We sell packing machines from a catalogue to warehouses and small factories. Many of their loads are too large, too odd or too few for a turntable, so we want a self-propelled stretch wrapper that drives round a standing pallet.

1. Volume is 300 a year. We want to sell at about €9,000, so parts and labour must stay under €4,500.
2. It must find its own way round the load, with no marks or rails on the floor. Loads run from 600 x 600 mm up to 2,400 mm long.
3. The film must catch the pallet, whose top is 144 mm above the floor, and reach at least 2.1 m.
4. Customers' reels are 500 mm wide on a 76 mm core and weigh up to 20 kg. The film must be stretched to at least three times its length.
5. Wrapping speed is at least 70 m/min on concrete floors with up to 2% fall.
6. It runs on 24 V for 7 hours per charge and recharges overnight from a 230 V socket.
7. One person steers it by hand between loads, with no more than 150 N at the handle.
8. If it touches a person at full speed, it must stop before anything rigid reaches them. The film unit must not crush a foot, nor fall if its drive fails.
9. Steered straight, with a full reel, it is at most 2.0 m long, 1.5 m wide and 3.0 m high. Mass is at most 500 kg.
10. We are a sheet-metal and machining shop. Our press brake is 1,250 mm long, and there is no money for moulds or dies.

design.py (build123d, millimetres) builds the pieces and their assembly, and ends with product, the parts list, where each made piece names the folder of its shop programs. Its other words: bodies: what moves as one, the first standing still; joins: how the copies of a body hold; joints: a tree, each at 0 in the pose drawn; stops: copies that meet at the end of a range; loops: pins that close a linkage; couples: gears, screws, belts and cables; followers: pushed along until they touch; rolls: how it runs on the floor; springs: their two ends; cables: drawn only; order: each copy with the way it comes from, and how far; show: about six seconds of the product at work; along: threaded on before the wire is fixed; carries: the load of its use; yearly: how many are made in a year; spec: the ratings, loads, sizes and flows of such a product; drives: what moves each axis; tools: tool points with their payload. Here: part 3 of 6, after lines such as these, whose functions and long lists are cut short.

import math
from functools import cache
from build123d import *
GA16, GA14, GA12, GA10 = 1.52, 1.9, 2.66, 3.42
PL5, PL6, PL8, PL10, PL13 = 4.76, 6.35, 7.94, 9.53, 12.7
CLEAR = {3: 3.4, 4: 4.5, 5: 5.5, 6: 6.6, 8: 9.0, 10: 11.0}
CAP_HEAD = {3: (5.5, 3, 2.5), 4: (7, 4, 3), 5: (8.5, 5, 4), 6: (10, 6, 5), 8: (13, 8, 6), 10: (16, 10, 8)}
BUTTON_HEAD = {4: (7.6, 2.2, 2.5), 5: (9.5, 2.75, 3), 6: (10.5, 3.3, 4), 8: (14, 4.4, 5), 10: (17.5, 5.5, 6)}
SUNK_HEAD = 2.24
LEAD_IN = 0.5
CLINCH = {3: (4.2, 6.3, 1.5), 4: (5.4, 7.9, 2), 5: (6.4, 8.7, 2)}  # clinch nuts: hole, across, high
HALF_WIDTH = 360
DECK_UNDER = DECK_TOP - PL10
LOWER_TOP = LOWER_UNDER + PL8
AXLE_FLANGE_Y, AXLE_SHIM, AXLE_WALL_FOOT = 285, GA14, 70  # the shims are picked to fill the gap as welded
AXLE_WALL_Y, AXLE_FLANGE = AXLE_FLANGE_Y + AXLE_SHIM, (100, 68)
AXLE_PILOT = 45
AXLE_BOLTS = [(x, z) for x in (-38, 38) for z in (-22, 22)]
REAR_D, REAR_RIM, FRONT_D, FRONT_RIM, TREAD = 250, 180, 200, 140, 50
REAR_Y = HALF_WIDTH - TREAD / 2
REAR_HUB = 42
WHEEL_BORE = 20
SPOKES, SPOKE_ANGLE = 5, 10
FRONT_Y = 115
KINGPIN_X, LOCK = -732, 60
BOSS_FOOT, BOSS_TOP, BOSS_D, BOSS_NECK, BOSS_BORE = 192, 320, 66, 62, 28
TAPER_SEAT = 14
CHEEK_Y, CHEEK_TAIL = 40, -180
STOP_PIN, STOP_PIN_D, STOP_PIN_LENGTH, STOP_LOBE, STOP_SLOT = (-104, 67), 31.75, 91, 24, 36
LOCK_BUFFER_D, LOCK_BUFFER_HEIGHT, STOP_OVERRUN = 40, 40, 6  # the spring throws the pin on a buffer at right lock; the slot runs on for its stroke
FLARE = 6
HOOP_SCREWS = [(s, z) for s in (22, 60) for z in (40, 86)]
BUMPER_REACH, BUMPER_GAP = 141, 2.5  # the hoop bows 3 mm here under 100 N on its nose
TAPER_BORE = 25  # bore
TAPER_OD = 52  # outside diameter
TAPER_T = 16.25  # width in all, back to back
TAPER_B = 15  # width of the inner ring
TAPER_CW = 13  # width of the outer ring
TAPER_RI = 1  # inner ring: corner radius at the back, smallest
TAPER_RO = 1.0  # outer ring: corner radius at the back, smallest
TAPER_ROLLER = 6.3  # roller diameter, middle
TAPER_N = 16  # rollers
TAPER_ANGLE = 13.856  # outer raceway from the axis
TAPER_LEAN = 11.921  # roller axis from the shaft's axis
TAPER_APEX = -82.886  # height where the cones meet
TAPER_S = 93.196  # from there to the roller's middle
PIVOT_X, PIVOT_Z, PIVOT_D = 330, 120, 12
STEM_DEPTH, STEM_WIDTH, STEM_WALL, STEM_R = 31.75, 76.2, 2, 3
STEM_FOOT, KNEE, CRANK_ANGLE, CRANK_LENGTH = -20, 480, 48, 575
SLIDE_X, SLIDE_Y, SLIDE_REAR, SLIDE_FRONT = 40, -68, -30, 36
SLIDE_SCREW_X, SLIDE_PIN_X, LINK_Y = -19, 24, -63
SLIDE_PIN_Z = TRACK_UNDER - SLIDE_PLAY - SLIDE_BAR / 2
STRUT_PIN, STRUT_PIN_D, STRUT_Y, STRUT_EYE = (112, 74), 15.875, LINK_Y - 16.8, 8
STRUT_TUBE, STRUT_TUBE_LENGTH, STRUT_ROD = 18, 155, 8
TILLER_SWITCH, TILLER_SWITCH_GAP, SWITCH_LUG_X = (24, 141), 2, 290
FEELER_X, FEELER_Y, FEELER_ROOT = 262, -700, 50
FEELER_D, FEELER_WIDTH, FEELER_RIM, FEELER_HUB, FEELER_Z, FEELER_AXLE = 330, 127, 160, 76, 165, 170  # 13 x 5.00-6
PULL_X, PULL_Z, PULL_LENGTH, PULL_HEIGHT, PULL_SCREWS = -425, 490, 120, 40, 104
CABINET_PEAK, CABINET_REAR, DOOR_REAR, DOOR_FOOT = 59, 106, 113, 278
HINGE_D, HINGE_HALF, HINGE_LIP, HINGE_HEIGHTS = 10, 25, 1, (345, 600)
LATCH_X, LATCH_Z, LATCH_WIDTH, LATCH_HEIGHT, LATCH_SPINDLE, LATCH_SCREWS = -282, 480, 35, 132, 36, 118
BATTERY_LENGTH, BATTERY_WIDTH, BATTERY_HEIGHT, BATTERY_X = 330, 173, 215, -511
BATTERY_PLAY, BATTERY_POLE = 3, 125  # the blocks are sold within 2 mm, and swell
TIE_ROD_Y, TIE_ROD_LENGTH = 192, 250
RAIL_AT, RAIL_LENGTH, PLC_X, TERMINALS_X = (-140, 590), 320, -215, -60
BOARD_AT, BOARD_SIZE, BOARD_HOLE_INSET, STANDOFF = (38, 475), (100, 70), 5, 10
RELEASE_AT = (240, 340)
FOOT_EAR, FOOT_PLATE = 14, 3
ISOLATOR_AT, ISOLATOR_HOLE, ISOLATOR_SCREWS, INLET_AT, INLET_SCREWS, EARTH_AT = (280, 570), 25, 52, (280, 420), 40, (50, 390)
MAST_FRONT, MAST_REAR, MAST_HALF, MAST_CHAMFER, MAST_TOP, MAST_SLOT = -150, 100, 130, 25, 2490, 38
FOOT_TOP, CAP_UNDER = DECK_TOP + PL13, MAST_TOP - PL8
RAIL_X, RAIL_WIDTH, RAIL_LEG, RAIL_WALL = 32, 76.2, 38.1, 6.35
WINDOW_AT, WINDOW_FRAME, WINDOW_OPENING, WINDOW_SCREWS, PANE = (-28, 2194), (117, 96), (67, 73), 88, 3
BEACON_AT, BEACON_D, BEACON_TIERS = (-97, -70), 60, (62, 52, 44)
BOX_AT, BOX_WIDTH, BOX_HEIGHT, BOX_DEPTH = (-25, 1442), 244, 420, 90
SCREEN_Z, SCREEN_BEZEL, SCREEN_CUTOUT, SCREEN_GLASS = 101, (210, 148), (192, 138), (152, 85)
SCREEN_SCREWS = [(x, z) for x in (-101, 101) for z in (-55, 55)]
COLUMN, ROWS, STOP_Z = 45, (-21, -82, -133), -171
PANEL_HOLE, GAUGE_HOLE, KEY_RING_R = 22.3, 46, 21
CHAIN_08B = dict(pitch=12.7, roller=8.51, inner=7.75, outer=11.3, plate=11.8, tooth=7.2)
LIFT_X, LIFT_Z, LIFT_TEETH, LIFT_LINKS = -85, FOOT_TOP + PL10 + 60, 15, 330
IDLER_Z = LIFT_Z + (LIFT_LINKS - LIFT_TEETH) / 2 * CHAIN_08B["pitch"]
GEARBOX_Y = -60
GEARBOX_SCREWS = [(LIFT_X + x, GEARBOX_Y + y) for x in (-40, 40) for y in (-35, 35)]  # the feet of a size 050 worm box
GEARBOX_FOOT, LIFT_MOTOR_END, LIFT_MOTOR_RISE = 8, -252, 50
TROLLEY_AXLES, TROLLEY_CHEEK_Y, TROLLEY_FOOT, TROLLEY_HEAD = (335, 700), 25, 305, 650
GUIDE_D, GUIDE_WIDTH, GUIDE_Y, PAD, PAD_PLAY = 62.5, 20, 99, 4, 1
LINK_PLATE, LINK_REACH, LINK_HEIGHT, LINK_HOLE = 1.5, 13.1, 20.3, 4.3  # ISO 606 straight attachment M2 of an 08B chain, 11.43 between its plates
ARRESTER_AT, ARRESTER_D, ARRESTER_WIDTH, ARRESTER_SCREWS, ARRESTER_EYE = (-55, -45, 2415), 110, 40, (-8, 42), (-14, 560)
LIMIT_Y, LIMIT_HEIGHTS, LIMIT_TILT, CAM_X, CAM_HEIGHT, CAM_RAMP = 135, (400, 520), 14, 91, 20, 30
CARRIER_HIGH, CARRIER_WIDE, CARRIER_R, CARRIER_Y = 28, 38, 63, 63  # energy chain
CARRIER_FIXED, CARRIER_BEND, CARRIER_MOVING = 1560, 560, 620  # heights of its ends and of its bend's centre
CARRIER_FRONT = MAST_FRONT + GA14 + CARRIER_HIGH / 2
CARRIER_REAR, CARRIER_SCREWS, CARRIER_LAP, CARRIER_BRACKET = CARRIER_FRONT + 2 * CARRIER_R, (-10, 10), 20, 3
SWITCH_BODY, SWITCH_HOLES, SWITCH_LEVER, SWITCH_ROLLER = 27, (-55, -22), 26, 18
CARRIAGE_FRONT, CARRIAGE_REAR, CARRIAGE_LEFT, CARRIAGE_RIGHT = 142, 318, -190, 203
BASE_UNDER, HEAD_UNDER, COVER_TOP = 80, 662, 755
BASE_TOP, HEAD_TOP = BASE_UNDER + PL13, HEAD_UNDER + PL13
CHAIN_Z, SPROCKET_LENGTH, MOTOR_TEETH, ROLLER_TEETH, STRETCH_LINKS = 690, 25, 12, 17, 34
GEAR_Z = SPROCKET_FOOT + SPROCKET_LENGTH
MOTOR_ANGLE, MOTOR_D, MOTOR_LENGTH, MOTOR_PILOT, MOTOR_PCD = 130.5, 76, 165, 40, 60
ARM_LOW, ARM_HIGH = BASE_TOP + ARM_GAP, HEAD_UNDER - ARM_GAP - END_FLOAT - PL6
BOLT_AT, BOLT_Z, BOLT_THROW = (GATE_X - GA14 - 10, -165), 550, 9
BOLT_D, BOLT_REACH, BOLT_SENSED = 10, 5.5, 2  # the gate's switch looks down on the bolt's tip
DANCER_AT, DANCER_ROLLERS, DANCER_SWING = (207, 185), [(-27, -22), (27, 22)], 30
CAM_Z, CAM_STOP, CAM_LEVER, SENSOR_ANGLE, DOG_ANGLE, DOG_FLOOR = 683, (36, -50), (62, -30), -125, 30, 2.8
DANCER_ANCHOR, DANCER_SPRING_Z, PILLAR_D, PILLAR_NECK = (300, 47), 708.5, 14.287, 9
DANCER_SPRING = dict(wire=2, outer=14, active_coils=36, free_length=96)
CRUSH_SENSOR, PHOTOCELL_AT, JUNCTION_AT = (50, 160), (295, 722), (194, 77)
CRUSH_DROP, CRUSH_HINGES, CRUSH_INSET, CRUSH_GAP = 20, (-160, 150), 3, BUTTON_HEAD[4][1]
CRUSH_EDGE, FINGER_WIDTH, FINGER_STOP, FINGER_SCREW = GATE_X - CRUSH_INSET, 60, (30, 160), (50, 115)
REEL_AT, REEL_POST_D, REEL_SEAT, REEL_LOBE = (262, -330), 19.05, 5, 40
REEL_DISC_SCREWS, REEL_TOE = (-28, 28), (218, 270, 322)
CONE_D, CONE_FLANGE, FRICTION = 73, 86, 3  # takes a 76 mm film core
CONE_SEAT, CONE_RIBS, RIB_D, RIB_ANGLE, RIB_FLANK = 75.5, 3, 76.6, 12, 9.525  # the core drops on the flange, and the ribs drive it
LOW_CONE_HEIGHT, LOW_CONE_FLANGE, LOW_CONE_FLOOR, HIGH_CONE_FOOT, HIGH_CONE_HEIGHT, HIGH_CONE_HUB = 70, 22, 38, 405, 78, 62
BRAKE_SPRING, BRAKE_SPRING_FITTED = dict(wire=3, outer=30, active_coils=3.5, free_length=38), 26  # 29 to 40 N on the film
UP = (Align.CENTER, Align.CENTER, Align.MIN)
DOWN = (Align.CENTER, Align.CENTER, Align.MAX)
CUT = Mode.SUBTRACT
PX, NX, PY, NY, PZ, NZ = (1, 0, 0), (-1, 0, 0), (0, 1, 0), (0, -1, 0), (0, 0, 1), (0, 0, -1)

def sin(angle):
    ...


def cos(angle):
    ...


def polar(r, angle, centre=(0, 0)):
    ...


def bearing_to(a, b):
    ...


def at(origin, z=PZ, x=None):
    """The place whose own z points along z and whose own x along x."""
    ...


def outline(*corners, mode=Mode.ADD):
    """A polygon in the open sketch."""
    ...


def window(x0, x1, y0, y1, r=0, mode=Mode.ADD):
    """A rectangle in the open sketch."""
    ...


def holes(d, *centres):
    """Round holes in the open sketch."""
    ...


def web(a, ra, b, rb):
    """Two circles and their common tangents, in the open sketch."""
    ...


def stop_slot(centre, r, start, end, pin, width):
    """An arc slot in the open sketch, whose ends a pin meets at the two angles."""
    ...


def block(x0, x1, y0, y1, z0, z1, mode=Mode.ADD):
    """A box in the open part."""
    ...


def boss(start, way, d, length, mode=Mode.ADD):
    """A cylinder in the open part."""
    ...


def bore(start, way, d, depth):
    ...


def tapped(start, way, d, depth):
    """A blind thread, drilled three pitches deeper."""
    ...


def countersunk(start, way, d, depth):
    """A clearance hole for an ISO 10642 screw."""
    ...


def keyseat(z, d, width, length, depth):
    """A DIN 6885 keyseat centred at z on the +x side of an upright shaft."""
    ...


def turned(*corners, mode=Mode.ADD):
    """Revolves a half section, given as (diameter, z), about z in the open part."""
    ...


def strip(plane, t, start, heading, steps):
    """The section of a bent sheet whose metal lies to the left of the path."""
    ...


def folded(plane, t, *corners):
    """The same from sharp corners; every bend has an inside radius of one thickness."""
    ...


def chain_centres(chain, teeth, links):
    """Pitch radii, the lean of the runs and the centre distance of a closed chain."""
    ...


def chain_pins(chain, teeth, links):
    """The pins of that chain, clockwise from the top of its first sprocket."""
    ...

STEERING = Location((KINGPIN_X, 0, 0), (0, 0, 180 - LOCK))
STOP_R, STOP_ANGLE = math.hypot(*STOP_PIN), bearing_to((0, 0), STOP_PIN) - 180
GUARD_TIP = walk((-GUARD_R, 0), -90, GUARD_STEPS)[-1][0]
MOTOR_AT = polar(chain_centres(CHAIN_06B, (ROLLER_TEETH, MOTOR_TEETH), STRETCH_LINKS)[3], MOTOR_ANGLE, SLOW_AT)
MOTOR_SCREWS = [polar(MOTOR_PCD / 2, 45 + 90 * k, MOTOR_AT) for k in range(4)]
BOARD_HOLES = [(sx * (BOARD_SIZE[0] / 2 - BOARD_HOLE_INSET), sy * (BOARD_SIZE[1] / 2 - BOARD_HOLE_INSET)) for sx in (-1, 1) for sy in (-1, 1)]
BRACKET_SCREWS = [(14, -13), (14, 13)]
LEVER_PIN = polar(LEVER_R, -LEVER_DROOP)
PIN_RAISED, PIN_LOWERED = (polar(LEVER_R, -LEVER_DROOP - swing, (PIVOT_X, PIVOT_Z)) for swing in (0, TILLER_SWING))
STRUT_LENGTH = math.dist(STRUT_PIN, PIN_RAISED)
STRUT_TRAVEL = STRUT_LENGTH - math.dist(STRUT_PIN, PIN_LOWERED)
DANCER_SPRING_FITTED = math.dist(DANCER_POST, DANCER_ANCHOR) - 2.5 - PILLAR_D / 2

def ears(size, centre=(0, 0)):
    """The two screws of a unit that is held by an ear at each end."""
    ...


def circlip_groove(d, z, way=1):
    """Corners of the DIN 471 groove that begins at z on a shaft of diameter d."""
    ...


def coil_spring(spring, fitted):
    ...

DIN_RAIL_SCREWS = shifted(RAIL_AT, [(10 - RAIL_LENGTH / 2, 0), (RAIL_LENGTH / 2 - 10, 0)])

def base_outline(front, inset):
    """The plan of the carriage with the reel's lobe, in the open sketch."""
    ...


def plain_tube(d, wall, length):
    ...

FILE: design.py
def make_dancer_arm():
    with BuildPart() as arm:
        reach = math.hypot(*DANCER_ROLLERS[0])
        with BuildSketch():
            SlotCenterToCenter(2 * reach, 28)
            holes(10.3, (0, 0))
        extrude(amount=PL6)
        for s in (-1, 1):
            countersunk((s * reach, 0, PL6), NZ, 6, PL6)
    return arm.part


def dancer_pivot(length, dog=None):
    with BuildPart() as pivot:
        turned((0, -PL6), (9, -PL6), (10, LEAD_IN - PL6), (10, 0), (11.97, 0), (11.97, length - 1), (10, length), (0, length))
        if dog:
            bore((6, 0, dog), NX, 4.1, 6 - DOG_FLOOR)  # for the cam's dog-point screw
    return pivot.part


def make_lower_dancer_pivot():
    return dancer_pivot(PL13)


def make_upper_dancer_pivot():
    return dancer_pivot(CAM_Z + PL13 + 1 - ARM_HIGH - PL6, CAM_Z + PL13 / 2 - ARM_HIGH - PL6)


def make_dancer_cam():
    """Cam, spring lever and stop slot in one plate."""
    with BuildPart() as cam:
        with BuildSketch():
            with Locations(polar(7, SENSOR_ANGLE - 70)):
                Circle(15)  # off centre: it closes on the sensor as the dancer swings
            web((0, 0), 14, polar(*CAM_LEVER), 9)
            ends = [polar(CAM_STOP[0], a) for a in (CAM_STOP[1] - DANCER_SWING, CAM_STOP[1])]
            web(ends[0], 13, ends[1], 13)
            outline((0, 0), ends[0], ends[1], polar(CAM_LEVER[0] - 15, CAM_LEVER[1]))
            holes(12, (0, 0))
            holes(5, polar(*CAM_LEVER))
            stop_slot((0, 0), CAM_STOP[0], CAM_STOP[1] - DANCER_SWING, CAM_STOP[1], 8, 9)
        extrude(amount=PL13)
        bore((0, 0, PL13 / 2), (cos(DOG_ANGLE), sin(DOG_ANGLE), 0), 6, 20)
    return cam.part


def make_sensor_bracket():
    with BuildPart() as bracket:
        extrude(folded(Plane.XZ, GA12, (0, 28), (0, 0), (24, 0)), amount=20, both=True)
        bore((0, 0, CAM_Z + PL13 / 2 - HEAD_TOP + 2), PX, 12.3, GA12)
        for x, y in BRACKET_SCREWS:
            bore((x, y, 0), PZ, CLEAR[4], GA12)
    return bracket.part


def make_spring_pillar():
    """The dancer spring's fixed end hooks in its neck."""
    with BuildPart() as pillar:
        neck = DANCER_SPRING_Z - HEAD_TOP
        turned((0, 0), (PILLAR_D, 0), (PILLAR_D, neck - 1.5), (PILLAR_NECK, neck - 1.5), (PILLAR_NECK, neck + 1.5), (PILLAR_D, neck + 1.5), (PILLAR_D, neck + 4), (PILLAR_D - 1, neck + 4.5), (0, neck + 4.5))
        tapped((0, 0, 0), PZ, 6, 15)
    return pillar.part


def make_dancer_spring():
    return coil_spring(DANCER_SPRING, DANCER_SPRING_FITTED)


def make_crush_plate():
    """It lies under the whole carriage, hinged at the mast side; its finger leaves the switch in the back plate when the plate is lifted."""
    with BuildPart() as plate:
        finger, foot = CARRIAGE_FRONT - CRUSH_GAP - GA12, BASE_UNDER - CRUSH_DROP
        with BuildSketch():
            base_outline(finger + 2 * GA12, CRUSH_INSET)
        extrude(amount=GA12)
        extrude(folded(Plane.XZ.offset(-CRUSH_SENSOR[0]), GA12, (finger, CRUSH_SENSOR[1] + 15 - foot), (finger, 0), (finger + 12, 0)), amount=FINGER_WIDTH / 2, both=True)
        with BuildSketch(Plane.YZ.offset(finger)):
            with Locations((FINGER_SCREW[0], FINGER_SCREW[1] - foot)):
                SlotOverall(14, 9, rotation=90)  # a shoulder screw in here keeps the plate on its hinges
        extrude(amount=GA12, mode=CUT)
    return plate.part


def make_reel_post():
    with BuildPart() as post:
        d, step = REEL_POST_D, HIGH_CONE_FOOT - BASE_TOP + REEL_SEAT
        top = step + HIGH_CONE_HUB + 0.4
        turned((0, 0), (d - 1, 0), (d, LEAD_IN), (d, step), (15.8, step), (15.8, top - LEAD_IN), (14.8, top), (0, top))
        tapped((0, 0, 0), PZ, 10, 20)
        tapped((0, 0, top), NZ, 8, 15)
    return post.part


def make_reel_washer():
    """The brake disc, screwed under the lower cone."""
    with BuildPart() as disc:
        with BuildSketch():
            Circle(CONE_FLANGE / 2)
            holes(REEL_POST_D + 3, (0, 0))
        extrude(amount=GA12)
        for x in REEL_DISC_SCREWS:
            countersunk((x, 0, 0), PZ, 4, GA12)
    return disc.part


def make_friction_washer():
    with BuildPart() as disc:
        with BuildSketch():
            Circle(REEL_LOBE - 2)
            holes(REEL_POST_D + 0.5, (0, 0))
        extrude(amount=FRICTION)
    return disc.part


def cone_blank():
    with BuildPart() as cone:
        top = LOW_CONE_HEIGHT
        turned((REEL_POST_D + 1.25, 0), (CONE_FLANGE - 2, 0), (CONE_FLANGE, 1), (CONE_FLANGE, LOW_CONE_FLANGE - 2), (CONE_FLANGE - 4, LOW_CONE_FLANGE), (RIB_D, LOW_CONE_FLANGE), (RIB_D, top - 24),
               (CONE_D - 2, top - 8), (CONE_D - 12, top), (42, top), (42, LOW_CONE_FLOOR), (REEL_POST_D + 0.25, LOW_CONE_FLOOR), (REEL_POST_D + 0.25, LEAD_IN))
    return cone.part


def make_lower_cone():
    with BuildPart() as cone:
        add(cone_blank())
        with BuildSketch(Plane.XY.offset(LOW_CONE_FLANGE)):
            for k in range(CONE_RIBS):
                start, end = 360 * k / CONE_RIBS + RIB_ANGLE / 2, 360 * (k + 1) / CONE_RIBS - RIB_ANGLE / 2
                SlotArc(Edge.make_three_point_arc(*(polar(CONE_SEAT / 2 + RIB_FLANK, a) for a in (start, (start + end) / 2, end))), 2 * RIB_FLANK)
        extrude(amount=LOW_CONE_HEIGHT, mode=CUT)
        for x in REEL_DISC_SCREWS:
            tapped((x, 0, 0), PZ, 4, 11)
    return cone.part


def make_upper_cone():
    with BuildPart() as cone:
        r, top = CONE_D / 2, HIGH_CONE_HEIGHT
        with BuildSketch(Plane.XZ):
            with BuildLine():
                Polyline((15, top), (13, top), (13, HIGH_CONE_HUB), (8, HIGH_CONE_HUB), (8, 0), (r - 3, 0), (r, 3), (r, 38))
                RadiusArc((r, 38), (15, top), -48)
            make_face()
        revolve(axis=Axis.Z)
    return cone.part


def make_brake_spring():
    return coil_spring(BRAKE_SPRING, BRAKE_SPRING_FITTED)


def make_relay_board():
    with BuildPart() as board:
        with BuildSketch():
            Rectangle(*BOARD_SIZE)
            holes(3.2, *BOARD_HOLES)
        extrude(amount=1.6)
    return board.part


# ---------------------------------------------------------------- standard parts

def hexagon(across_flats, z, height, mode=Mode.ADD):
    with BuildSketch(Plane.XY.offset(z)) as section:
        RegularPolygon(across_flats / 2, 6, major_radius=False)
    extrude(section.sketch, amount=height, dir=PZ, mode=mode)


def shank(d, length):
    return [(0, -length), (d - 1.2 * min(d / 6, 1), -length), (d, 0.6 * min(d / 6, 1) - length)]


@cache
def make_cap_screw(d, length):
    """ISO 4762"""
    across, high, key = CAP_HEAD[d]
    with BuildPart() as screw:
        turned(*shank(d, length), (d, 0), (across, 0), (across, 0.9 * high), (0.9 * across, high), (0, high))
        hexagon(key, 0.45 * high, high, CUT)
    return screw.part


@cache
def make_button_screw(d, length):
    """ISO 7380"""
    across, high, key = BUTTON_HEAD[d]
    with BuildPart() as screw:
        with BuildSketch(Plane.XZ):
            with BuildLine():
                Polyline((0.23 * across, high), (0, high), *((x / 2, z) for x, z in shank(d, length)), (d / 2, 0), (across / 2, 0), (across / 2, 0.15 * high))
                RadiusArc((across / 2, 0.15 * high), (0.23 * across, high), -0.55 * across)
            make_face()
        revolve(axis=Axis.Z)
        hexagon(key, 0.35 * high, high, CUT)
    return screw.part


@cache
def make_sunk_screw(d, length):
    """ISO 10642"""
    with BuildPart() as screw:
        turned(*shank(d, length), (d, -(SUNK_HEAD - 1) * d / 2), (SUNK_HEAD * d, 0), (0, 0))
        hexagon(BUTTON_HEAD[d][2], -0.4 * d, d, CUT)
    return screw.part


@cache
def make_hex_bolt(d, length):
    """ISO 4017"""
    with BuildPart() as bolt:
        turned(*shank(d, length), (d, 0), (0, 0))
        hexagon(CAP_HEAD[d][0], 0, {8: 5.3, 10: 6.4}[d])
    return bolt.part


@cache
def make_set_screw(d, length):
    """ISO 4026"""
    with BuildPart() as screw:
        turned(*shank(d, length), (d, 0), (0, 0))
        hexagon(d / 2, -0.4 * length, length, CUT)
    return screw.part


@cache
def make_shoulder_screw(d, length):
    """ISO 7379; the shoulder's end bears on z = 0."""
    tail, across, high, key = {8: (11, 13, 5.5, 4), 12: (16, 18, 9, 6)}[d]
    with BuildPart() as screw:
        turned(*shank(d - 2, tail), (d - 2, 0), (d - 0.03, 0), (d - 0.03, length), (across, length), (across, length + high - 0.5), (across - 1, length + high), (0, length + high))
        hexagon(key, length + 0.4 * high, high, CUT)
    return screw.part


@cache
def make_nut(d, across_flats, height):
    with BuildPart() as nut:
        hexagon(across_flats, 0, height)
        bore((0, 0, 0), PZ, d, height)
    return nut.part


@cache
def make_locking_nut():
    """ISO 10511 M4"""
    with BuildPart() as nut:
        hexagon(7, 0, 3.2)
        turned((0, 3.2), (6.6, 3.2), (5.6, 5), (0, 5))
        bore((0, 0, 0), PZ, 4, 5)
    return nut.part


@cache
def make_washer(inside, outside, t):
    return plain_tube(outside, (outside - inside) / 2, t)


@cache
def make_dowel(d, length):
    """ISO 2338"""
    with BuildPart() as pin:
        turned((0, 0), (0.8 * d, 0), (d, 0.1 * d), (d, length - 0.1 * d), (0.8 * d, length), (0, length))
    return pin.part


def make_tie_rod():
    with BuildPart() as rod:
        Cylinder(4, TIE_ROD_LENGTH, align=DOWN)
    return rod.part


@cache
def make_circlip(d):
    """DIN 471"""
    inner, wide, t = circlip_groove(d, 0)[1][0] / 2, 1.2 + 0.07 * d, 1.2 if d > 17 else 1
    with BuildPart() as ring:
        with BuildSketch():
            with Locations((0, 0.2 * wide)):
                Circle(inner + 0.8 * wide)
            window(-4.6, 4.6, -0.7 * inner, -inner - 3.4)
            holes(2 * inner, (0, 0))
            window(-1.2, 1.2, 0, -d, mode=CUT)
            holes(1.7, (-2.9, -inner - 1.6), (2.9, -inner - 1.6))
        extrude(amount=t)
    return ring.part


@cache
def make_key(d, width, height, length, depth):
    """DIN 6885 A, drawn in its seat on the +x side of an upright shaft of diameter d."""
    with BuildPart() as key:
        with BuildSketch(Plane(origin=(d / 2 - depth, 0, 0), x_dir=PZ, z_dir=PX)):
            SlotOverall(length, width)
        extrude(amount=height)
    return key.part


@cache
def make_inner_ring(d, outside, width):
    return plain_tube(d + 0.32 * (outside - d), 0.16 * (outside - d), width)


@cache
def make_outer_ring(d, outside, width):
    """With its balls and shields."""
    with BuildPart() as ring:
        inside, shield = d + 0.32 * (outside - d) + 0.1, outside - 0.25 * (outside - d)
        turned((inside, 0.3), (shield, 0.3), (shield, 0), (outside - 0.6, 0), (outside, 0.3), (outside, width - 0.3), (outside - 0.6, width), (shield, width), (shield, width - 0.3), (inside, width - 0.3))
    return ring.part

def make_taper_outer_ring():
    slope = math.tan(math.radians(TAPER_ANGLE))
    with BuildPart() as ring:
        Cylinder(TAPER_OD / 2, TAPER_CW, align=(Align.CENTER, Align.CENTER, Align.MIN))
        fillet(ring.edges().filter_by(GeomType.CIRCLE).sort_by(Axis.Z)[0], TAPER_RO)
        Cone(0.04 - TAPER_APEX * slope, 0.04 + (TAPER_CW - TAPER_APEX) * slope, TAPER_CW, align=(Align.CENTER, Align.CENTER, Align.MIN), mode=Mode.SUBTRACT)
    return ring.part


def make_taper_inner_ring():
    half = math.radians(TAPER_ANGLE - TAPER_LEAN)  # the roller's own taper
    slope = math.tan(math.radians(TAPER_LEAN) - half)
    long = 0.68 * TAPER_B
    low, high = TAPER_T - 0.87 * TAPER_B, TAPER_T - 0.19 * TAPER_B  # the raceway lies between two ribs
    r_low, r_high = (low - TAPER_APEX) * slope + 0.05, (high - TAPER_APEX) * slope + 0.05
    cage = (TAPER_BORE + TAPER_OD) / 4 + 0.2 * TAPER_ROLLER
    flare = 0.41 * TAPER_B * math.tan(math.radians(TAPER_LEAN))
    with BuildPart() as ring:
        with Locations((0, 0, (low + high) / 2)):
            Cone(cage - flare, cage + flare, 0.82 * TAPER_B)
            Cone(cage - flare - 0.12 * TAPER_ROLLER, cage + flare - 0.12 * TAPER_ROLLER, 0.82 * TAPER_B, mode=Mode.SUBTRACT)
        with Locations(*[Rot(0, 0, 360 * k / TAPER_N) * Pos(0, 0, TAPER_APEX) * Rot(0, TAPER_LEAN, 0) * Pos(0, 0, TAPER_S) for k in range(TAPER_N)]):
            Cone((TAPER_S - long / 2) * math.tan(half), (TAPER_S + long / 2) * math.tan(half), long)
        with BuildSketch(Plane.XZ):
            Polygon((TAPER_BORE / 2, TAPER_T - TAPER_B), (r_low + 0.12 * TAPER_ROLLER, TAPER_T - TAPER_B), (r_low + 0.12 * TAPER_ROLLER, low), (r_low, low), (r_high, high),
                    (r_high + 0.35 * TAPER_ROLLER, high), (r_high + 0.35 * TAPER_ROLLER, TAPER_T), (TAPER_BORE / 2, TAPER_T), align=None)
        revolve(axis=Axis.Z)
        fillet(ring.edges().filter_by(GeomType.CIRCLE).group_by(Axis.Z)[-1].sort_by(SortBy.RADIUS)[0], TAPER_RI)
    return ring.part


def make_lock_nut():
    """KM5, M25 x 1.5"""
    with BuildPart() as nut:
        turned((TAPER_BORE, 0), (32, 0), (38, 1.7), (38, 7), (TAPER_BORE, 7))
        with PolarLocations(19, 4):
            Box(4, 5, 20, mode=CUT)
    return nut.part


def make_dust_cap():
    with BuildPart() as cap:
        grip = BOSS_NECK - 0.6
        turned((grip, -10), (grip + 3, -10), (grip + 3, 1), (grip - 1, 3), (grip - 1, 19), (grip - 7, 22), (16, 22), (16, 20.5), (grip - 8, 20.5), (grip - 4, 18.5), (grip - 4, 0), (grip, 0))
    return cap.part


@cache
def make_flanged_bush(d):
    """The flange's underside lies on z = 0."""
    with BuildPart() as bush:
        turned((d, -11), (d + 1.2, -11), (d + 2, -10.2), (d + 2, 0), (d + 8, 0), (d + 8, 1), (d, 1))
    return bush.part


@cache
def make_clinch_nut(d):
    with BuildPart() as nut:
        shank, across, high = CLINCH[d]
        turned((d, -0.9), (shank, -0.9), (shank, 0), (across, 0), (across, high), (d, high))
    return nut.part


@cache
def make_grommet(d, t):
    with BuildPart() as grommet:
        turned((d - 7, 2), (d + 6, 2), (d + 6, 0), (d, 0), (d, -t), (d + 6, -t), (d + 6, -t - 2), (d - 7, -t - 2))
    return grommet.part


def make_cable_bush(d, t):
    with BuildPart() as bush:
        turned((d - 3, 2), (d + 4, 2), (d + 4, 0), (d + 0.1, 0), (d + 0.1, -t), (d - 1, -t - 2), (d - 3, -t - 2))
    return bush.part


def make_energy_chain():
    with BuildPart() as chain:
        for inset, mode in ((0, Mode.ADD), (3, CUT)):
            half = CARRIER_HIGH / 2 - inset
            steps = [CARRIER_FIXED - CARRIER_BEND, (CARRIER_R + half, 180), CARRIER_MOVING - CARRIER_BEND]
            extrude(strip(Plane.XZ.offset(-CARRIER_Y), 2 * half, (CARRIER_FRONT - half, CARRIER_FIXED), -90, steps), amount=CARRIER_WIDE / 2 - inset, both=True, mode=mode)
        block(MAST_FRONT + GA14, MAST_FRONT + GA14 + 6, CARRIER_Y - CARRIER_WIDE / 2, CARRIER_Y + CARRIER_WIDE / 2, CARRIER_FIXED - 2 * CARRIER_LAP, CARRIER_FIXED)
        for y in CARRIER_SCREWS:
            bore((MAST_FRONT + GA14, CARRIER_Y + y, CARRIER_FIXED - CARRIER_LAP), PX, 5, 6)
    return chain.part


def make_carrier_bracket():
    """The energy chain's moving end; its back lies on z = 0, and its cheeks take the last link."""
    with BuildPart() as bracket:
        half = CARRIER_WIDE / 2 + 0.3
        with BuildSketch():
            window(-half - 2, half + 2, -CARRIER_LAP, CARRIER_LAP + 12)
            holes(CLEAR[5], *((y, CARRIER_LAP) for y in CARRIER_SCREWS))
        extrude(amount=CARRIER_BRACKET)
        for s in (-1, 1):
            block(s * half, s * (half + 2), -CARRIER_LAP, 10, 0, CARRIER_BRACKET + CARRIER_HIGH)
    return bracket.part


def make_load_arrester():
    """An inertia reel under the cap; its wire follows the trolley, and locks if that drops."""
    with BuildPart() as reel:
        top = CAP_UNDER - ARRESTER_AT[2]
        with BuildSketch(Plane.XZ):
            Circle(ARRESTER_D / 2)
            window(ARRESTER_SCREWS[0] - 10, ARRESTER_SCREWS[1] + 10, 0, top)
        extrude(amount=ARRESTER_WIDTH / 2, both=True)
        for x in ARRESTER_SCREWS:
            bore((x, 0, top), NZ, 8, 15)
    return reel.part


def make_release_knob():
    """Pulled and turned, it holds the traction brake off through a Bowden cable."""
    with BuildPart() as knob:
        turned((0, -40), (8, -40), (8, -20), (12, -20), (12, 0), (20, 0), (20, 4), (10, 4), (10, 12), (28, 15), (30, 20), (26, 24), (0, 25))
    return knob.part


def make_buffer(d, height):
    with BuildPart() as buffer:
        turned(*shank(8, 10), (8, 0), (d, 0), (d, height - 2), (d - 4, height), (0, height))
    return buffer.part


def make_shaft_collar():
    with BuildPart() as collar:
        turned((REEL_POST_D + 0.04, 0), (31, 0), (31, 14), (REEL_POST_D + 0.04, 14))
        bore((0, 0, 7), PX, 6, 17)
    return collar.part


def make_star_knob():
    """M10 x 25; the screw's tip lies on z = 0."""
    with BuildPart() as knob:
        turned((0, 0), (8.8, 0), (10, 0.6), (10, 25), (20, 25), (22, 40), (50, 43), (50, 54), (42, 58), (0, 58))
        with Locations((0, 0, 35)):
            with PolarLocations(30, 7):
                Cylinder(9, 30, align=UP, mode=CUT)
    return knob.part


def make_standoff():
    with BuildPart() as post:
        turned(*shank(3, 6), (3, 0), (0, 0))
        hexagon(5.5, 0, STANDOFF)
        bore((0, 0, STANDOFF), NZ, 3, 7)
    return post.part


# ---------------------------------------------------------------- wheels and drives

@cache
def make_tyre(d, rim):
    with BuildPart() as tyre:
        with BuildSketch(Plane.XZ) as section:
            window(rim / 2, d / 2, -TREAD / 2, TREAD / 2)
            fillet(section.vertices().group_by(Axis.X)[-1], 9)
        revolve(axis=Axis.Z)
    return tyre.part


@cache
def make_wheel_centre(rim, driven):
    """Five spokes on a closed web; the driven one has a keyway and a sunk hub."""
    with BuildPart() as centre:
        half = TREAD / 2
        inner, outer = (2 - half, 2 - half + REAR_HUB) if driven else (-half, half)
        turned((WHEEL_BORE, inner), (48, inner), (52, 2 - half), (rim - 12, 2 - half), (rim - 10, -half), (rim, -half), (rim, half), (rim - 10, half), (rim - 12, half - 2),
               (52, half - 2), (48, outer), (WHEEL_BORE, outer))
        with BuildSketch(mode=Mode.PRIVATE) as pocket:
            outline(polar(31, -13), polar(rim / 2, -20), polar(rim / 2 + 10, 0), polar(rim / 2, 20), polar(31, 13))
            Circle(rim / 2 - 8, mode=Mode.INTERSECT)
            fillet(pocket.vertices(), 3)
        for s in (-1, 1):
            with BuildSketch(Plane.XY.offset(s * 7)):
                with PolarLocations(0, SPOKES):
                    add(pocket.sketch)
            extrude(amount=s * half, mode=CUT)
        if driven:
            block(0, WHEEL_BORE / 2 + 2.8, -3, 3, -half, half, CUT)
    return centre.part


def make_feeler_tyre():
    with BuildPart() as tyre:
        with BuildSketch(Plane.XZ) as section:
            window(FEELER_RIM / 2, FEELER_D / 2, -FEELER_WIDTH / 2, FEELER_WIDTH / 2)
            fillet(section.vertices(), 30)
            window(FEELER_RIM / 2, FEELER_RIM / 2 + 30, -45, 45)
            for z in (-27, -9, 9, 27):
                window(FEELER_D / 2 - 3, FEELER_D, z - 2, z + 2, mode=CUT)
        revolve(axis=Axis.Z)
    return tyre.part


def make_feeler_rim():
    with BuildPart() as rim:
        half = [(WHEEL_BORE, FEELER_HUB / 2), (46, FEELER_HUB / 2), (48, 4), (FEELER_RIM - 24, 4), (FEELER_RIM - 6, 45), (FEELER_RIM, 45)]
        turned(*half, *((d, -z) for d, z in half[::-1]))
    return rim.part


TRACTION_MOTOR = (-98, 6)


def make_transaxle():
    """Axle tubes, differential case, motor and brake; the axle lies along y."""
    with BuildPart() as axle:
        boss((0, -AXLE_FLANGE_Y - PL10, 0), PY, AXLE_PILOT, 2 * (AXLE_FLANGE_Y + PL10))
        with BuildSketch(Plane.XZ.offset(-20)):
            web((0, 0), 66, TRACTION_MOTOR, 52)
        extrude(amount=95)
        x, z = TRACTION_MOTOR
        boss((x, 20, z), PY, 97, 165)
        boss((x, 185, z), PY, 82, 48)  # spring brake
        block(x - 4, x + 4, 215, 222, z - 78, z - 38)  # its hand release
        block(x - 18, x + 18, 140, 176, z + 44, z + 60)  # terminal box
        for s in (-1, 1):
            block(-AXLE_FLANGE[0] / 2, AXLE_FLANGE[0] / 2, s * AXLE_FLANGE_Y, s * (AXLE_FLANGE_Y - 14), -AXLE_FLANGE[1] / 2, AXLE_FLANGE[1] / 2)
            bore((0, s * (AXLE_FLANGE_Y + PL10), 0), (0, -s, 0), 25.06, 120)
            for bx, bz in AXLE_BOLTS:
                bore((bx, s * AXLE_FLANGE_Y, bz), (0, -s, 0), 8, 14)
    return axle.part


def make_half_shaft():
    """z = 0 is the middle of its wheel."""
    with BuildPart() as shaft:
        shoulder, inner = 2 - TREAD / 2, AXLE_FLANGE_Y + PL10 - 120 - REAR_Y
        end = shoulder + REAR_HUB - 1
        turned((0, inner), (25, inner), (25, shoulder), (WHEEL_BORE, shoulder), (WHEEL_BORE, end - 1), (WHEEL_BORE - 2, end), (0, end))
        keyseat(-2, WHEEL_BORE, 6, 28, 3.5)
        bore((0, 0, end), NZ, 8, 22)
    return shaft.part


def make_lift_gearmotor():
    """Size 050 worm box with its motor, brake and encoder; the output lies along y."""
    with BuildPart() as unit:
        with BuildSketch(Plane.XZ):
            RectangleRounded(120, 120, 4)
            window(-60, 60, 20, 84, 12)
        extrude(amount=42, both=True)
        for s in (-1, 1):
            block(-61, 61, s * 26, s * 43, GEARBOX_FOOT - 60, -26, CUT)  # over the feet
        boss((-60, 0, LIFT_MOTOR_RISE), NX, 60, 20)
        boss((-78, 0, LIFT_MOTOR_RISE), NX, 104, 8)
        boss((-86, 0, LIFT_MOTOR_RISE), NX, 90, 130)
        boss((LIFT_MOTOR_END, 0, LIFT_MOTOR_RISE), PX, 82, 36)  # spring brake and encoder
        block(-215, -180, -16, 16, 92, 108)  # terminal box
        bore((0, 42, 0), NY, 25.06, 76)
        for x, y in GEARBOX_SCREWS:
            bore((x - LIFT_X, y - GEARBOX_Y, -60), PZ, 8.5, GEARBOX_FOOT)
    return unit.part


def make_lift_shaft():
    """z = 0 is the plane of the chain."""
    with BuildPart() as shaft:
        turned((0, GEARBOX_Y - 34), (25, GEARBOX_Y - 34), (25, 24), (23, 25), (0, 25))
        keyseat(11, 25, 8, 20, 4)
    return shaft.part


def make_stretch_gearmotor():
    with BuildPart() as unit:
        turned((14.06, 4), (MOTOR_PILOT, 4), (MOTOR_PILOT, 0), (MOTOR_D, 0), (MOTOR_D, -58), (MOTOR_D - 3, -60), (MOTOR_D - 3, 6 - MOTOR_LENGTH), (MOTOR_D - 14, -MOTOR_LENGTH),
               (0, -MOTOR_LENGTH), (0, -50), (14.06, -50))
        for x, y in MOTOR_SCREWS:
            bore((x - MOTOR_AT[0], y - MOTOR_AT[1], 0), NZ, 5, 12)
    return unit.part


def make_stretch_motor_shaft():
    with BuildPart() as shaft:
        top = GEAR_Z - HEAD_UNDER
        turned((0, -50), (14, -50), (14, top - 1), (12, top), (0, top))
        keyseat(top - SPROCKET_LENGTH / 2, 14, 5, 20, 3)
    return shaft.part


def make_sprocket(chain, teeth, d, hub, length, key=None):
    """A tooth gap points along +x, the hub along +z; key is (width, depth in the hub, set screw)."""
    pitch_r, seat, t = chain["pitch"] / 2 / sin(180 / teeth), 0.51 * chain["roller"], chain["tooth"]
    tip = pitch_r + 0.2 * chain["pitch"]
    with BuildPart() as sprocket:
        with BuildSketch(Plane.XY.offset(-t / 2)):
            Circle(tip)
            with PolarLocations(pitch_r, teeth):
                Circle(seat, mode=CUT)
                outline((-0.42 * seat, -0.9 * seat), (seat, -1.5 * seat), (seat, 1.5 * seat), (-0.42 * seat, 0.9 * seat), mode=CUT)
        extrude(amount=t)
        boss((0, 0, -t / 2 if key else -length / 2), PZ, hub, length)
        bore((0, 0, -length), PZ, d, 3 * length)
        if key:
            block(0, d / 2 + key[1], -key[0] / 2, key[0] / 2, -length, length, CUT)
            bore((0, 0, length / 2), PY, key[2], hub)
    return sprocket.part


def make_chain(chain, teeth, links):
    """A closed roller chain in the XY plane; its link plates are drawn as two bands."""
    r1, r2, _, centres = chain_centres(chain, teeth, links)
    with BuildPart() as loop:
        with BuildSketch(mode=Mode.PRIVATE) as outer:
            web((0, 0), r1 + chain["plate"] / 2, (centres, 0), r2 + chain["plate"] / 2)
        with BuildSketch(mode=Mode.PRIVATE) as inner:
            web((0, 0), r1 - chain["plate"] / 2, (centres, 0), r2 - chain["plate"] / 2)
        for s in (-1, 1):
            extrude((outer.sketch - inner.sketch).moved(Pos(0, 0, s * chain["inner"] / 2)), amount=(chain["outer"] - chain["inner"]) / 2, dir=(0, 0, s))
        with Locations(*chain_pins(chain, teeth, links)[0]):
            Cylinder(chain["roller"] / 2, chain["inner"])
    return loop.part


def make_attachment_link():
    """One outer plate of the link; the chain runs along y through its origin. Its pins are left out."""
    with BuildPart() as link:
        pitch, plate = CHAIN_08B["pitch"], CHAIN_08B["plate"]
        with BuildSketch():
            window(-plate / 2, LINK_HEIGHT, -pitch / 2 - 5.3, pitch / 2 + 5.3, 4)
            holes(LINK_HOLE, (LINK_REACH, -pitch / 2), (LINK_REACH, pitch / 2))
        extrude(amount=LINK_PLATE)
    return link.part


# ---------------------------------------------------------------- fittings and electrics

def make_flush_pull():
    with BuildPart() as pull:
        with BuildSketch():
            SlotOverall(PULL_LENGTH, PULL_HEIGHT)
            holes(CLEAR[4], (-PULL_SCREWS / 2, 0), (PULL_SCREWS / 2, 0))
        extrude(amount=1.5)
        with BuildSketch():
            SlotOverall(PULL_SCREWS - 15, PULL_HEIGHT - 10)
        extrude(amount=-14)
        with BuildSketch(Plane.XY.offset(1.5)):
            SlotOverall(PULL_SCREWS - 17, PULL_HEIGHT - 12)
        extrude(amount=-14.5, mode=CUT)
    return pull.part


def strut_eye(length):
    """An eye about z at the origin, with its neck along +x, in the open part."""
    with BuildSketch() as eye:
        web((0, 0), 11, (length, 0), 6)
        holes(12.05, (0, 0))
    extrude(eye.sketch, amount=STRUT_EYE / 2, both=True)


def make_strut_tube():
    with BuildPart() as tube:
        strut_eye(22)
        boss((24, 0, 0), PX, STRUT_TUBE, STRUT_TUBE_LENGTH)
        bore((24 + STRUT_TUBE_LENGTH, 0, 0), NX, STRUT_ROD + 0.06, STRUT_TUBE_LENGTH - 20)
    return tube.part


def make_strut_rod():
    with BuildPart() as rod:
        strut_eye(18)
        boss((20, 0, 0), PX, STRUT_ROD, STRUT_LENGTH - STRUT_TRAVEL - 64)
    return rod.part


def make_hinge_half(pin):
    """A weld-on bullet hinge; its lip points along +x."""
    with BuildPart() as half:
        way = -1 if pin else 1
        turned((0, 0), (HINGE_D, 0), (HINGE_D, way * (HINGE_HALF - 3)), (HINGE_D - 5, way * HINGE_HALF), (0, way * HINGE_HALF))
        block(0, HINGE_D / 2 + HINGE_LIP, -1.5, 1.5, way, way * (HINGE_HALF - 3))
        boss((0, 0, 0), PZ, 5 if pin else 5.06, 16 if pin else 17, Mode.ADD if pin else CUT)
    return half.part


def make_latch_body():
    with BuildPart() as body:
        with BuildSketch():
            RectangleRounded(LATCH_WIDTH, LATCH_HEIGHT, 3)
        extrude(amount=7)
        block(-12.5, 12.5, -51, 51, -21, 0)
        bore((0, LATCH_SPINDLE, 7), NZ, 12.06, 28)
        for s in (-1, 1):
            bore((0, s * LATCH_SCREWS / 2, 0), PZ, 4, 6.2)
    return body.part


def make_latch_handle():
    with BuildPart() as handle:
        with BuildSketch(Plane.XY.offset(7.05)):
            window(-12, 12, -66, 22, 4)
        extrude(amount=5)
        boss((0, 0, 7.05), NZ, 12, 28.1)
    return handle.part


def make_latch_tongue():
    with BuildPart() as tongue:
        with BuildSketch():
            window(-11, 38, -9, 9, 6)
        extrude(amount=-3)
    return tongue.part


def make_latch_lock():
    with BuildPart() as lock:
        with BuildSketch():
            RectangleRounded(22, 26, 3)
        extrude(amount=4)
        boss((0, 0, 4), PZ, 15, 1)
        block(-1, 1, -4, 4, 2, 5, CUT)
    return lock.part


def make_bolt_body():
    """The sprung bolt of the threading door; z = 0 is the height of its knob."""
    with BuildPart() as body:
        block(-10, 10, -12, 12, -40, 85)
        bore((0, 0, -12 - BOLT_THROW), PZ, BOLT_D + 0.06, 120)
        block(0, 11, -3.03, 3.03, -3 - BOLT_THROW, 3, CUT)
        for z in (-32, 75):
            bore((10, 0, z), NX, 4, 4.7)
    return body.part


def make_bolt():
    with BuildPart() as bolt:
        top = HEAD_UNDER + BOLT_REACH - BOLT_Z
        turned((0, -12), (BOLT_D, -12), (BOLT_D, top - 1), (BOLT_D - 3.5, top), (0, top))
        boss((0, 0, 0), PX, 6, 16)
        boss((14, 0, 0), PX, 14, 22)
    return bolt.part


def make_battery():
    with BuildPart() as battery:
        with BuildSketch():
            RectangleRounded(BATTERY_LENGTH, BATTERY_WIDTH, 8)
        extrude(amount=BATTERY_HEIGHT)
        chamfer(battery.edges().group_by(Axis.Z)[0], 3)
        for s in (-1, 1):
            boss((s * BATTERY_POLE, 0, BATTERY_HEIGHT), PZ, 20, 12)
    return battery.part


def make_unit(size, fins=0):
    """A boxed unit with a screw ear at each end and its terminals along the lower edge."""
    length, width, height = size
    with BuildPart() as unit:
        with BuildSketch():
            RectangleRounded(length + 2 * FOOT_EAR, width, 3)
            holes(CLEAR[4], *ears(size))
        extrude(amount=FOOT_PLATE)
        block(-length / 2, length / 2, -width / 2, width / 2, 0, height)
        if fins:
            with Locations((0, 8, height)):
                with GridLocations(length / (fins + 1), 0, fins, 1):
                    Box(5, width - 16, 16, mode=CUT)
            block(-length / 2, length / 2, -width / 2, 12 - width / 2, height - 16, height, CUT)
    return unit.part


def make_din_rail():
    """EN 60715 top hat, 35 x 7.5"""
    with BuildPart() as rail:
        with BuildSketch(Plane.YZ):
            half = [(13.5, 0), (13.5, 6.5), (17.5, 6.5), (17.5, 7.5), (12.5, 7.5), (12.5, 1)]
            outline(*half, *((-y, z) for y, z in half[::-1]))
        extrude(amount=RAIL_LENGTH / 2, both=True)
        for x, _ in DIN_RAIL_SCREWS:
            bore((x - RAIL_AT[0], 0, 0), PZ, CLEAR[4], 1)
    return rail.part


def make_rail_unit(length, width, height, ways):
    """A unit that clips on the rail, with a row of terminals along each edge."""
    with BuildPart() as unit:
        block(-length / 2, length / 2, -width / 2, width / 2, 7.5, 0.7 * height)
        block(-length / 2, length / 2, 12 - width / 2, width / 2 - 12, 7.5, height)
        for s in (-1, 1):
            block(-10, 10, s * 17.5, s * 19, 4, 7.5)
            block(-10, 10, s * 17, s * 17.5, 5, 6.5)
        with Locations((0, 0, 0.7 * height)):
            with GridLocations(length / ways, width - 12, ways, 2):
                Cylinder(2, 6, mode=CUT)
    return unit.part


def make_limit_switch():
    with BuildPart() as body:
        with BuildSketch():
            window(-65, 14, -14, 14, 3)
            holes(CLEAR[4], *((x, 0) for x in SWITCH_HOLES))
        extrude(amount=SWITCH_BODY)
        bore((0, 0, SWITCH_BODY), NZ, 8.06, 14)
    return body.part


def make_switch_lever():
    with BuildPart() as lever:
        with BuildSketch(Plane.XY.offset(2)):
            web((0, 0), 7, (SWITCH_LEVER, 0), 4)
        extrude(amount=4)
        boss((0, 0, -14), PZ, 8, 17)
        boss((SWITCH_LEVER, 0, 6), PZ, SWITCH_ROLLER, 8)
    return lever.part


@cache
def make_proximity_switch(length):
    """M12 x 1; its sensing face lies on z = 0."""
    with BuildPart() as switch:
        turned((0, 0), (11, 0), (12, 0.5), (12, length - 4), (8, length), (0, length))
    return switch.part


def make_photocell():
    with BuildPart() as cell:
        turned((0, -42), (17, -42), (18, -41), (18, 0), (23, 0), (23, 4), (18, 4), (18, 12), (14, 12), (14, 11), (0, 11))
    return cell.part


@cache
def make_operator():
    """Bezel and barrel of a 22 mm panel device."""
    with BuildPart() as barrel:
        turned((0, -14), (22, -14), (22, 0), (29.5, 0), (29.5, 7), (27.5, 9), (0, 9))
    return barrel.part


@cache
def make_button_cap():
    with BuildPart() as cap:
        turned((0, 0), (26, 0), (26, 3), (23, 4.5), (0, 5))
    return cap.part


def make_selector_knob(d):
    with BuildPart() as knob:
        turned((0, 0), (d, 0), (d, 4), (d - 3, 6), (0, 6))
        block(-3, 3, 1 - d / 2, d / 2 - 1, 0, 18)
    return knob.part


def make_isolator():
    """Its flange lies behind the panel, on z = 0, and has two nuts moulded in."""
    with BuildPart() as switch:
        with BuildSketch():
            for s in (-1, 1):
                web((s * ISOLATOR_SCREWS / 2, 0), 8, (0, 0), 20)
            holes(5, (-ISOLATOR_SCREWS / 2, 0), (ISOLATOR_SCREWS / 2, 0))
        extrude(amount=-7)
        turned((0, -30), (38, -30), (38, 0), (ISOLATOR_HOLE - 1, 0), (ISOLATOR_HOLE - 1, 12), (0, 12))
        block(-4, 4, -11, 11, 12, 30)
        for s in (-1, 1):
            boss((0, s * 10, -30), NZ, 10, 14)
    return switch.part


def make_ring_terminal():
    with BuildPart() as lug:
        with BuildSketch():
            web((0, 0), 5, (10, 0), 2.5)
            holes(5.3, (0, 0))
        extrude(amount=0.8)
        boss((8, 0, 2.5), PX, 5, 9)
    return lug.part


def make_dog_screw():
    """ISO 4028 M6 x 10"""
    with BuildPart() as screw:
        turned((0, -10), (4, -10), (4, -6.75), (6, -6.3), (6, 0), (0, 0))
        hexagon(3, -3.5, 4, CUT)
    return screw.part


@cache
def make_bore_circlip():
    """DIN 472, 40 x 1.75"""
    with BuildPart() as ring:
        with BuildSketch():
            Circle(21.25)
            holes(36, (0, -0.7))
            window(-8, 8, -15.5, -19.5)
            window(-3, 3, 0, -22, mode=CUT)
            holes(2, (-5.5, -17.7), (5.5, -17.7))
        extrude(amount=1.75)
    return ring.part


def make_mushroom():
    with BuildPart() as head:
        with BuildSketch(Plane.XZ):
            with BuildLine():
                Polyline((0, 24), (0, 0), (9, 0), (9, 10), (20, 12), (20, 19))
                RadiusArc((20, 19), (0, 24), -42.5)
            make_face()
        revolve(axis=Axis.Z)
    return head.part


@cache
def make_contact_block():
    """It screws on the barrel and clamps the panel, whose back lies on z = 0."""
    with BuildPart() as part:
        boss((0, 0, 0), NZ, 29, 15)
        block(-15, 15, -18, 18, -44, -15)
        bore((0, 0, 0), NZ, 22, 14.5)
    return part.part


def make_gauge():
    with BuildPart() as gauge:
        turned((0, -32), (GAUGE_HOLE - 1, -32), (GAUGE_HOLE - 1, 0), (54, 0), (54, 4), (50, 6), (44, 6), (44, 4), (0, 4))
        block(-14, 14, -8, 8, 3, 5, CUT)
    return gauge.part


def make_screen_bezel():
    with BuildPart() as screen:
        with BuildSketch():
            RectangleRounded(*SCREEN_BEZEL, 3)
        extrude(amount=7)
        chamfer(screen.edges().group_by(Axis.Z)[-1], 1.5)
        Box(SCREEN_CUTOUT[0] - 2, SCREEN_CUTOUT[1] - 2, 32, align=DOWN)
        with Locations((0, 0, 7)):
            Box(*SCREEN_GLASS, 2, align=DOWN, mode=CUT)
        for x, y in SCREEN_SCREWS:
            bore((x, y, 0), PZ, 3, 5.5)
    return screen.part


def make_screen_glass():
    with BuildPart() as glass:
        Box(*SCREEN_GLASS, 1, align=UP)
    return glass.part


def make_tiller_button():
    with BuildPart() as button:
        turned((0, -20), (12, -20), (12, 0), (16, 0), (16, 3), (11, 3), (11, 6), (0, 6.5))
    return button.part


def make_beacon_base():
    with BuildPart() as base:
        turned((0, -14), (20, -14), (20, 0), (BEACON_D - 12, 0), (BEACON_D, 10), (BEACON_D, BEACON_TIERS[0]), (0, BEACON_TIERS[0]))
    return base.part


def make_beacon_lens():
    with BuildPart() as lens:
        Cylinder(BEACON_D / 2 - 0.5, BEACON_TIERS[1], align=UP)
    return lens.part


def make_beacon_top():
    with BuildPart() as top:
        Cylinder(BEACON_D / 2, BEACON_TIERS[2], align=UP)
        fillet(top.edges().group_by(Axis.Z)[-1], 6)
    return top.part


def make_mains_inlet():
    with BuildPart() as inlet:
        with BuildSketch():
            for s in (-1, 1):
                web((s * INLET_SCREWS / 2, 0), 5, (0, 0), 14)
            RectangleRounded(31, 23, 3)
            holes(CLEAR[3], (-INLET_SCREWS / 2, 0), (INLET_SCREWS / 2, 0))
        extrude(amount=3)
        block(-13.5, 13.5, -9.5, 9.5, -20, 0)
        block(-12, 12, -8, 8, -14, 3, CUT)
    return inlet.part


def make_key_ring():
    with BuildPart() as ring:
        Torus(KEY_RING_R, 0.75)
    return ring.part


def make_cabinet_key():
    """It hangs from its eye at the origin, edge on to x."""
    with BuildPart() as key:
        with BuildSketch():
            with Locations((0, -5.5)):
                Circle(11)
            outline((-4, -15), (4, -15), (4, -30), (2, -33), (4, -37), (2, -41), (4, -45), (0, -52), (-4, -48))
            holes(6, (0, 0))
        extrude(amount=1, both=True)
    return key.part


def make_key_tag():
    with BuildPart() as tag:
        with BuildSketch():
            window(-22, 22, -105, -42, 8)
            web((0, 0), 5.5, (0, -45), 4)
            holes(6, (0, 0))
        extrude(amount=1, both=True)
    return tag.part


# ---------------------------------------------------------------- where things stand

def across(y):
    """For a plate drawn in x and z whose far face lies at y."""
    return at((0, y, 0), NY, PX)


def athwart(x):
    """For a plate drawn in y and z whose front face lies at x."""
    return at((x, 0, 0), PX, PY)


def outward(side, x, y, z):
    """On an upright face at side * y, looking out to that side, own y up."""
    return at((x, side * y, z), (0, side, 0), (-side, 0, 0))


def up(z, spot=(0, 0), angle=0):
    return Location((*spot, z), (0, 0, angle))


def down(z, spot=(0, 0), angle=0):
    return at((*spot, z), NZ, (cos(angle), sin(angle), 0))


SIDES = (-1, 1)
FLIP = Rot(180, 0, 0)
REAR_WHEELS = [outward(s, 0, REAR_Y, REAR_D / 2) * Rot(0, 0, SPOKE_ANGLE) for s in SIDES]
FRONT_WHEELS = [STEERING * outward(-s, 0, FRONT_Y, FRONT_D / 2) for s in SIDES]
TAPERS = [down(BOSS_FOOT + TAPER_SEAT, (KINGPIN_X, 0)), up(BOSS_TOP - TAPER_SEAT, (KINGPIN_X, 0))]
LOCK_BUFFER = up((LOWER_TOP + DECK_UNDER) / 2, (KINGPIN_X, 0), STOP_ANGLE - LOCK) * at((STOP_R, -STOP_PIN_D / 2 - 0.1 - LOCK_BUFFER_HEIGHT, 0), PY, PZ)
TILLER = STEERING * Pos(PIVOT_X, 0, PIVOT_Z)
CRANK = TILLER * Pos(0, 0, KNEE) * Rot(0, -CRANK_ANGLE, 0)
TILLER_PIN = TILLER * at((0, CHEEK_Y + PL10, 0), NY)
SLIDE = STEERING * Pos(SLIDE_X, SLIDE_Y, 0)
LINK_PINS = [TILLER * at((LEVER_PIN[0], LINK_Y, LEVER_PIN[1]), NY), STEERING * at((SLIDE_X + SLIDE_PIN_X, LINK_Y, SLIDE_PIN_Z), NY)]
STRUT_ANGLE = bearing_to(STRUT_PIN, PIN_RAISED)
STRUT_ENDS = [STEERING * at((x, STRUT_Y, z), NY) for x, z in (STRUT_PIN, PIN_RAISED)]
SWITCH_LUG = STEERING * at((SWITCH_LUG_X, *TILLER_SWITCH), PX)
TILLER_SWITCH_FACE = SWITCH_LUG * down(PIVOT_X - STEM_DEPTH / 2 - TILLER_SWITCH_GAP - SWITCH_LUG_X)
FEELER = STEERING * Pos(FEELER_X, FEELER_Y, 0)
HOOP_MIDDLE = polar(-(HOOP_SCREWS[0][0] + HOOP_SCREWS[-1][0]) / 2, -FLARE, GUARD_TIP)
HOOP_CLAMPS = [at((HOOP_MIDDLE[0], s * HOOP_MIDDLE[1], (HOOP_SCREWS[0][1] + HOOP_SCREWS[-1][1]) / 2), (-sin(FLARE), -s * cos(FLARE), 0), PZ) * Pos(0, 0, -GA10 - GA16 - PL6) for s in (1, -1)]
BUMPER_ARMS = [place * up(-PL6, angle=90 * s) for s, place in zip(SIDES, HOOP_CLAMPS)]
BUMPER_SWITCHES = [place * down(2 * PL6 - BUMPER_GAP, (BUMPER_REACH, 0)) for place in BUMPER_ARMS]
PULLS = [outward(s, PULL_X, HALF_WIDTH, PULL_Z) for s in SIDES]
LATCHES = [outward(s, LATCH_X, HALF_WIDTH, LATCH_Z) for s in SIDES]
MAST_RAILS = [up(FOOT_TOP, (RAIL_X, s * (MAST_HALF - GA14)), 90 + 90 * s) for s in SIDES]
WINDOW = outward(-1, WINDOW_AT[0], MAST_HALF, WINDOW_AT[1])
BOX = outward(-1, BOX_AT[0], MAST_HALF, BOX_AT[1])
PANEL = BOX * Pos(0, 0, BOX_DEPTH)
DEVICES = [PANEL * Pos(x, z) for x, z in ((COLUMN, ROWS[0]), (COLUMN, ROWS[1]), (COLUMN, ROWS[2]), (-COLUMN, ROWS[2]), (-COLUMN, ROWS[1]), (0, STOP_Z))]
ISOLATOR = at((CABINET_REAR - GA14, *ISOLATOR_AT), PX)
INLET = at((CABINET_REAR, *INLET_AT), PX)
RELEASE_KNOB = at((CABINET_REAR, *RELEASE_AT), PX)
KEY_DROP, KEY_TURN = 1.8, 55
KEY_RING = DEVICES[5] * Pos(0, 9 + 0.75 - KEY_RING_R, 14)
LIFT_CHAIN = at((LIFT_X, 0, LIFT_Z), PY, PZ)
LIFT_PHASES = chain_pins(CHAIN_08B, (LIFT_TEETH, LIFT_TEETH), LIFT_LINKS)[1:]
LIFT_SPROCKET = LIFT_CHAIN * Rot(0, 0, LIFT_PHASES[0])
LIFT_IDLER = at((LIFT_X, 0, IDLER_Z), PY, PZ) * Rot(0, 0, LIFT_PHASES[1])
GUIDES = [outward(s, RAIL_X, GUIDE_Y, z) for z in TROLLEY_AXLES for s in SIDES]

LIMITS = [at((CARRIAGE_FRONT - PL10, LIMIT_Y, z), NX, NZ) for z in LIMIT_HEIGHTS]
